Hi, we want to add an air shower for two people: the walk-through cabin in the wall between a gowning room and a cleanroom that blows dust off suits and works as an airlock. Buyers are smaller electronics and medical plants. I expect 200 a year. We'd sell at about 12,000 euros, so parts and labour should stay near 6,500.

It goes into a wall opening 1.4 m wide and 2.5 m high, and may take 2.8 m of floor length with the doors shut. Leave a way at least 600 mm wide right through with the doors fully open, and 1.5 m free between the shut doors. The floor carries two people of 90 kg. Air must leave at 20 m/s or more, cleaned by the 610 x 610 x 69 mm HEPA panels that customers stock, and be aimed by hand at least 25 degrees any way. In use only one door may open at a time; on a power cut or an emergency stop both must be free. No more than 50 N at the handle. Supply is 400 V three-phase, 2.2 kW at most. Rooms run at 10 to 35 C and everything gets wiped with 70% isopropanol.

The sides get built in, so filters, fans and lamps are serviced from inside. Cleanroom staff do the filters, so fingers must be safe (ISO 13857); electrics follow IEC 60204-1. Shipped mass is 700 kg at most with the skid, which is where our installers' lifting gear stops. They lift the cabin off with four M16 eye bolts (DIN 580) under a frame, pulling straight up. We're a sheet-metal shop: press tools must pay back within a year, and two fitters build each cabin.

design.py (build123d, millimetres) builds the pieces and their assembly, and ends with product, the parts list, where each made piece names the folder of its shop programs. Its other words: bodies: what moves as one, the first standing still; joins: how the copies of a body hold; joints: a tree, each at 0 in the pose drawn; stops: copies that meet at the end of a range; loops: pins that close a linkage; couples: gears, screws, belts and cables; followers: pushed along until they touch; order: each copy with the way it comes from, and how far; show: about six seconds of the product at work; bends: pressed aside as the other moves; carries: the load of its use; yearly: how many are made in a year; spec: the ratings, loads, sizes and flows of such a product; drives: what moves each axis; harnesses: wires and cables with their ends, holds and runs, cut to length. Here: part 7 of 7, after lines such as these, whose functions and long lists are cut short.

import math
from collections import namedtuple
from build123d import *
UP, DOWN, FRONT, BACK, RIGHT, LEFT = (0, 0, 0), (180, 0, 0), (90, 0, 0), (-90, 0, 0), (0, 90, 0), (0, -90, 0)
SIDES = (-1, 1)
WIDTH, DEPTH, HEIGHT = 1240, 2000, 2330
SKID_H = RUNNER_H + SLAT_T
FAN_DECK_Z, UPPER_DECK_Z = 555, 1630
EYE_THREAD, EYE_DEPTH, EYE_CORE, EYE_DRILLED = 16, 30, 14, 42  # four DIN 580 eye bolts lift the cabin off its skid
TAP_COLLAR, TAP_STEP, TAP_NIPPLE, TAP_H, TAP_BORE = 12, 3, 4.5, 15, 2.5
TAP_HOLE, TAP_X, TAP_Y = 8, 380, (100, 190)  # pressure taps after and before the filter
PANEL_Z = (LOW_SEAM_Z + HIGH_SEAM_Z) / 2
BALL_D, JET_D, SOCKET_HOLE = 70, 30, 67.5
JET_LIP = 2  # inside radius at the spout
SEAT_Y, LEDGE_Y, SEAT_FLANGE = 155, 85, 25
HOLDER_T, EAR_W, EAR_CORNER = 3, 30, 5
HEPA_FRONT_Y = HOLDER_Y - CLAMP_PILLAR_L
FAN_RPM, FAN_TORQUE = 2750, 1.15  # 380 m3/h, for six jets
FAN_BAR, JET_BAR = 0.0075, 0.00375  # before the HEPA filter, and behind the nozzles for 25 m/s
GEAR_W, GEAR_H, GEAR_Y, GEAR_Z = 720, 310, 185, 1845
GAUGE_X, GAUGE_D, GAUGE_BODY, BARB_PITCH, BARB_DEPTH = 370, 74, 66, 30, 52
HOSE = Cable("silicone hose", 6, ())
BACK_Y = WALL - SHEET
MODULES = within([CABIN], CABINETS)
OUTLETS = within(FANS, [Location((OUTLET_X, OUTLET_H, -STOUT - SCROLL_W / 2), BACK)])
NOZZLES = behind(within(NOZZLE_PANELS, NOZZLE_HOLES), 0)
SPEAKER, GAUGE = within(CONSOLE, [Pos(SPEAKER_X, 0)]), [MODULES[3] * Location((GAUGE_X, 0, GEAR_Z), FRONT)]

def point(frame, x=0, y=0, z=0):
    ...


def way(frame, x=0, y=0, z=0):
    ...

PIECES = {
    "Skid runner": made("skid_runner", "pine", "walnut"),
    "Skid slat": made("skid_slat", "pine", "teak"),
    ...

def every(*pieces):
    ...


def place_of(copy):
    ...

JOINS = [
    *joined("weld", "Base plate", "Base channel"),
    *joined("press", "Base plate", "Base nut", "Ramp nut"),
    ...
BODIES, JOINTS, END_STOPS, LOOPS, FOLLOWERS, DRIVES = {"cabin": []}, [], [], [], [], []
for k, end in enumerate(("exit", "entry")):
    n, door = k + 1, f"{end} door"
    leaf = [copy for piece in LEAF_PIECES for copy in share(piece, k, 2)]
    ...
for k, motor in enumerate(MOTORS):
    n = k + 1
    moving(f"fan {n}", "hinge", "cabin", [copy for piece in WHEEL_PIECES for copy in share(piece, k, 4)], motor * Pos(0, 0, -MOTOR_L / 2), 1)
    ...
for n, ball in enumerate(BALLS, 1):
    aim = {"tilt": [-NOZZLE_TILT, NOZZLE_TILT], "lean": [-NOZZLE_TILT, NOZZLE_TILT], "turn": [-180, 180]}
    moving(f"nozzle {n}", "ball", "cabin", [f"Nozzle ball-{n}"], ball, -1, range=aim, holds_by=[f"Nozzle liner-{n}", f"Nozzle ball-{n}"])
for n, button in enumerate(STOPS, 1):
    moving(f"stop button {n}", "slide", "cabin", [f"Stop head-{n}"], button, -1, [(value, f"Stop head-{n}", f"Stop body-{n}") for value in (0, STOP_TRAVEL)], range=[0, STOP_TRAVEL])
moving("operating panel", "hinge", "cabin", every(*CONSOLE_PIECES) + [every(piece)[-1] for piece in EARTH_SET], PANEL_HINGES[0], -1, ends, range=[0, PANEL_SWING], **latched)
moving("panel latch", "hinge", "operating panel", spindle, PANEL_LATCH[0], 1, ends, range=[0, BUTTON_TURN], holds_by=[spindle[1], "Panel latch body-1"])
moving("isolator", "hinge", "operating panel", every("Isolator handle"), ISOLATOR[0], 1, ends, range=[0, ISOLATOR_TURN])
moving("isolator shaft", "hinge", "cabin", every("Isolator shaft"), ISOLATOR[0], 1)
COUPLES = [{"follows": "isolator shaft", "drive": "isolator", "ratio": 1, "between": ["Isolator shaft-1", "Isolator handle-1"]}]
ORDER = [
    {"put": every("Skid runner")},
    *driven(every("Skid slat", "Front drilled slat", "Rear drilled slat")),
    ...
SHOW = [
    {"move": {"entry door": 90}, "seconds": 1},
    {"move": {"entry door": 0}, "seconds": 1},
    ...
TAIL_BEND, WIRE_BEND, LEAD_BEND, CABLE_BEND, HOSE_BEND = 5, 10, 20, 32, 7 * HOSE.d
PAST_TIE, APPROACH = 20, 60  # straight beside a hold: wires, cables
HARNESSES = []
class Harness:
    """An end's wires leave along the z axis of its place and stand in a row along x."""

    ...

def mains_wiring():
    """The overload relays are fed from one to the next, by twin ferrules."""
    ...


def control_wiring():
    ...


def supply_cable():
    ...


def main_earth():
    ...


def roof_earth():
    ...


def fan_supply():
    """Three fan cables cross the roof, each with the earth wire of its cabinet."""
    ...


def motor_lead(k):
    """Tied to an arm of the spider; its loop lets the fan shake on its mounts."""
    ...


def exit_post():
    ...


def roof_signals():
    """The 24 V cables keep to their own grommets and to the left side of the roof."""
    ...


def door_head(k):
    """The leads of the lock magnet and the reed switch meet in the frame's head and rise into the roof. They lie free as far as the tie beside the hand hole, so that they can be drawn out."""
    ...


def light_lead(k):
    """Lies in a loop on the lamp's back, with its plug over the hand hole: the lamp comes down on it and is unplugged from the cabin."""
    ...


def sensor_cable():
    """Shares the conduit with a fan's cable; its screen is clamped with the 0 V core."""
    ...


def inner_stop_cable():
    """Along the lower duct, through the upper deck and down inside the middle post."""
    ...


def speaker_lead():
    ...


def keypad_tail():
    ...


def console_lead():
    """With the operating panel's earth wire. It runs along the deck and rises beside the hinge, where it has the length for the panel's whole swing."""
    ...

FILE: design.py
def gauge_hose(n):
    """From the tap after (0) or before (1) the filter, up to the gauge in one bend."""
    harness, module, tap, y = Harness(f"Gauge hose {n + 1}", "Gauge nut-1"), MODULES[3], every("Pressure tap")[n], SIDES[n] * BARB_PITCH / 2
    low = harness.end("tap", "fitting", place_of(tap) * Pos(0, 0, TAP_H), on=tap)
    high = harness.end("gauge", "fitting", GAUGE[0] * Location((0, y, -BARB_DEPTH), DOWN), on="Filter gauge-1")
    rise = [(TAP_X, TAP_Y[n], UPPER_DECK_Z + TAP_H + HOSE_BEND), (GAUGE_X, BARB_DEPTH + HOSE_BEND + (n + 1) * PAST_TIE, GEAR_Z + y)]
    harness.run(low, *(point(module, *corner) for corner in rise), high, bend=HOSE_BEND)
    harness.cable(HOSE, low, high)


mains_wiring()
control_wiring()
supply_cable()
main_earth()
roof_earth()
fan_supply()
exit_post()
roof_signals()
sensor_cable()
speaker_lead()
inner_stop_cable()
keypad_tail()
console_lead()
for k in range(4):
    motor_lead(k)
for k in range(2):
    door_head(k)
    light_lead(k)
    gauge_hose(k)


product = {
    "name": "Two-person cleanroom air shower",
    "yearly": 200,
    "pieces": PIECES,
    "bodies": BODIES,
    "joins": JOINS,
    "joints": JOINTS,
    "stops": END_STOPS,
    "loops": LOOPS,
    "couples": COUPLES,
    "followers": FOLLOWERS,
    "bends": [[lip, "Tread-1"] for lip in every("Door sweep")],
    "drives": DRIVES,
    "harnesses": HARNESSES,
    "order": ORDER,
    "show": SHOW,
    "carries": [{"on": every("Tread"), "newtons": 2000}],  # two people
    "spec": {
        "size": [WIDTH, None, SKID_H + HEIGHT],
        "grams": 580000,  # 540 kg net, and an estimated 40 kg of skid
        "volts": 400,
        "watts": 1900,
        "rpm": FAN_RPM,
        "range_c": [10, 35],
        "mates": [[holder, "HEPA filter 610 x 610 x 69", point(place_of(holder), z=HOLDER_T), way(place_of(holder), z=1)] for holder in every("Filter holder")]
        + [[socket, f"M{EYE_THREAD}"] for socket in every("Lifting socket")],
        "loads": [{"on": socket, "newtons": 3100, "way": [0, 0, 1], "at": point(place_of(socket))} for socket in every("Lifting socket")[:1]],  # half the cabin
        "flows": [
            {"of": "air", "bar": FAN_BAR, "in": point(OUTLETS[0]), "out": point(MODULES[0], 100, (SEAT_Y + BACK_Y) / 2, PANEL_Z), "bore": 2 * JET_D},
            {"of": "air", "bar": JET_BAR, "in": point(MODULES[0], 100, HEPA_FRONT_Y / 2, PANEL_Z), "out": point(NOZZLES[0], z=JET_LIP), "bore": JET_D},
        ],
    },
}
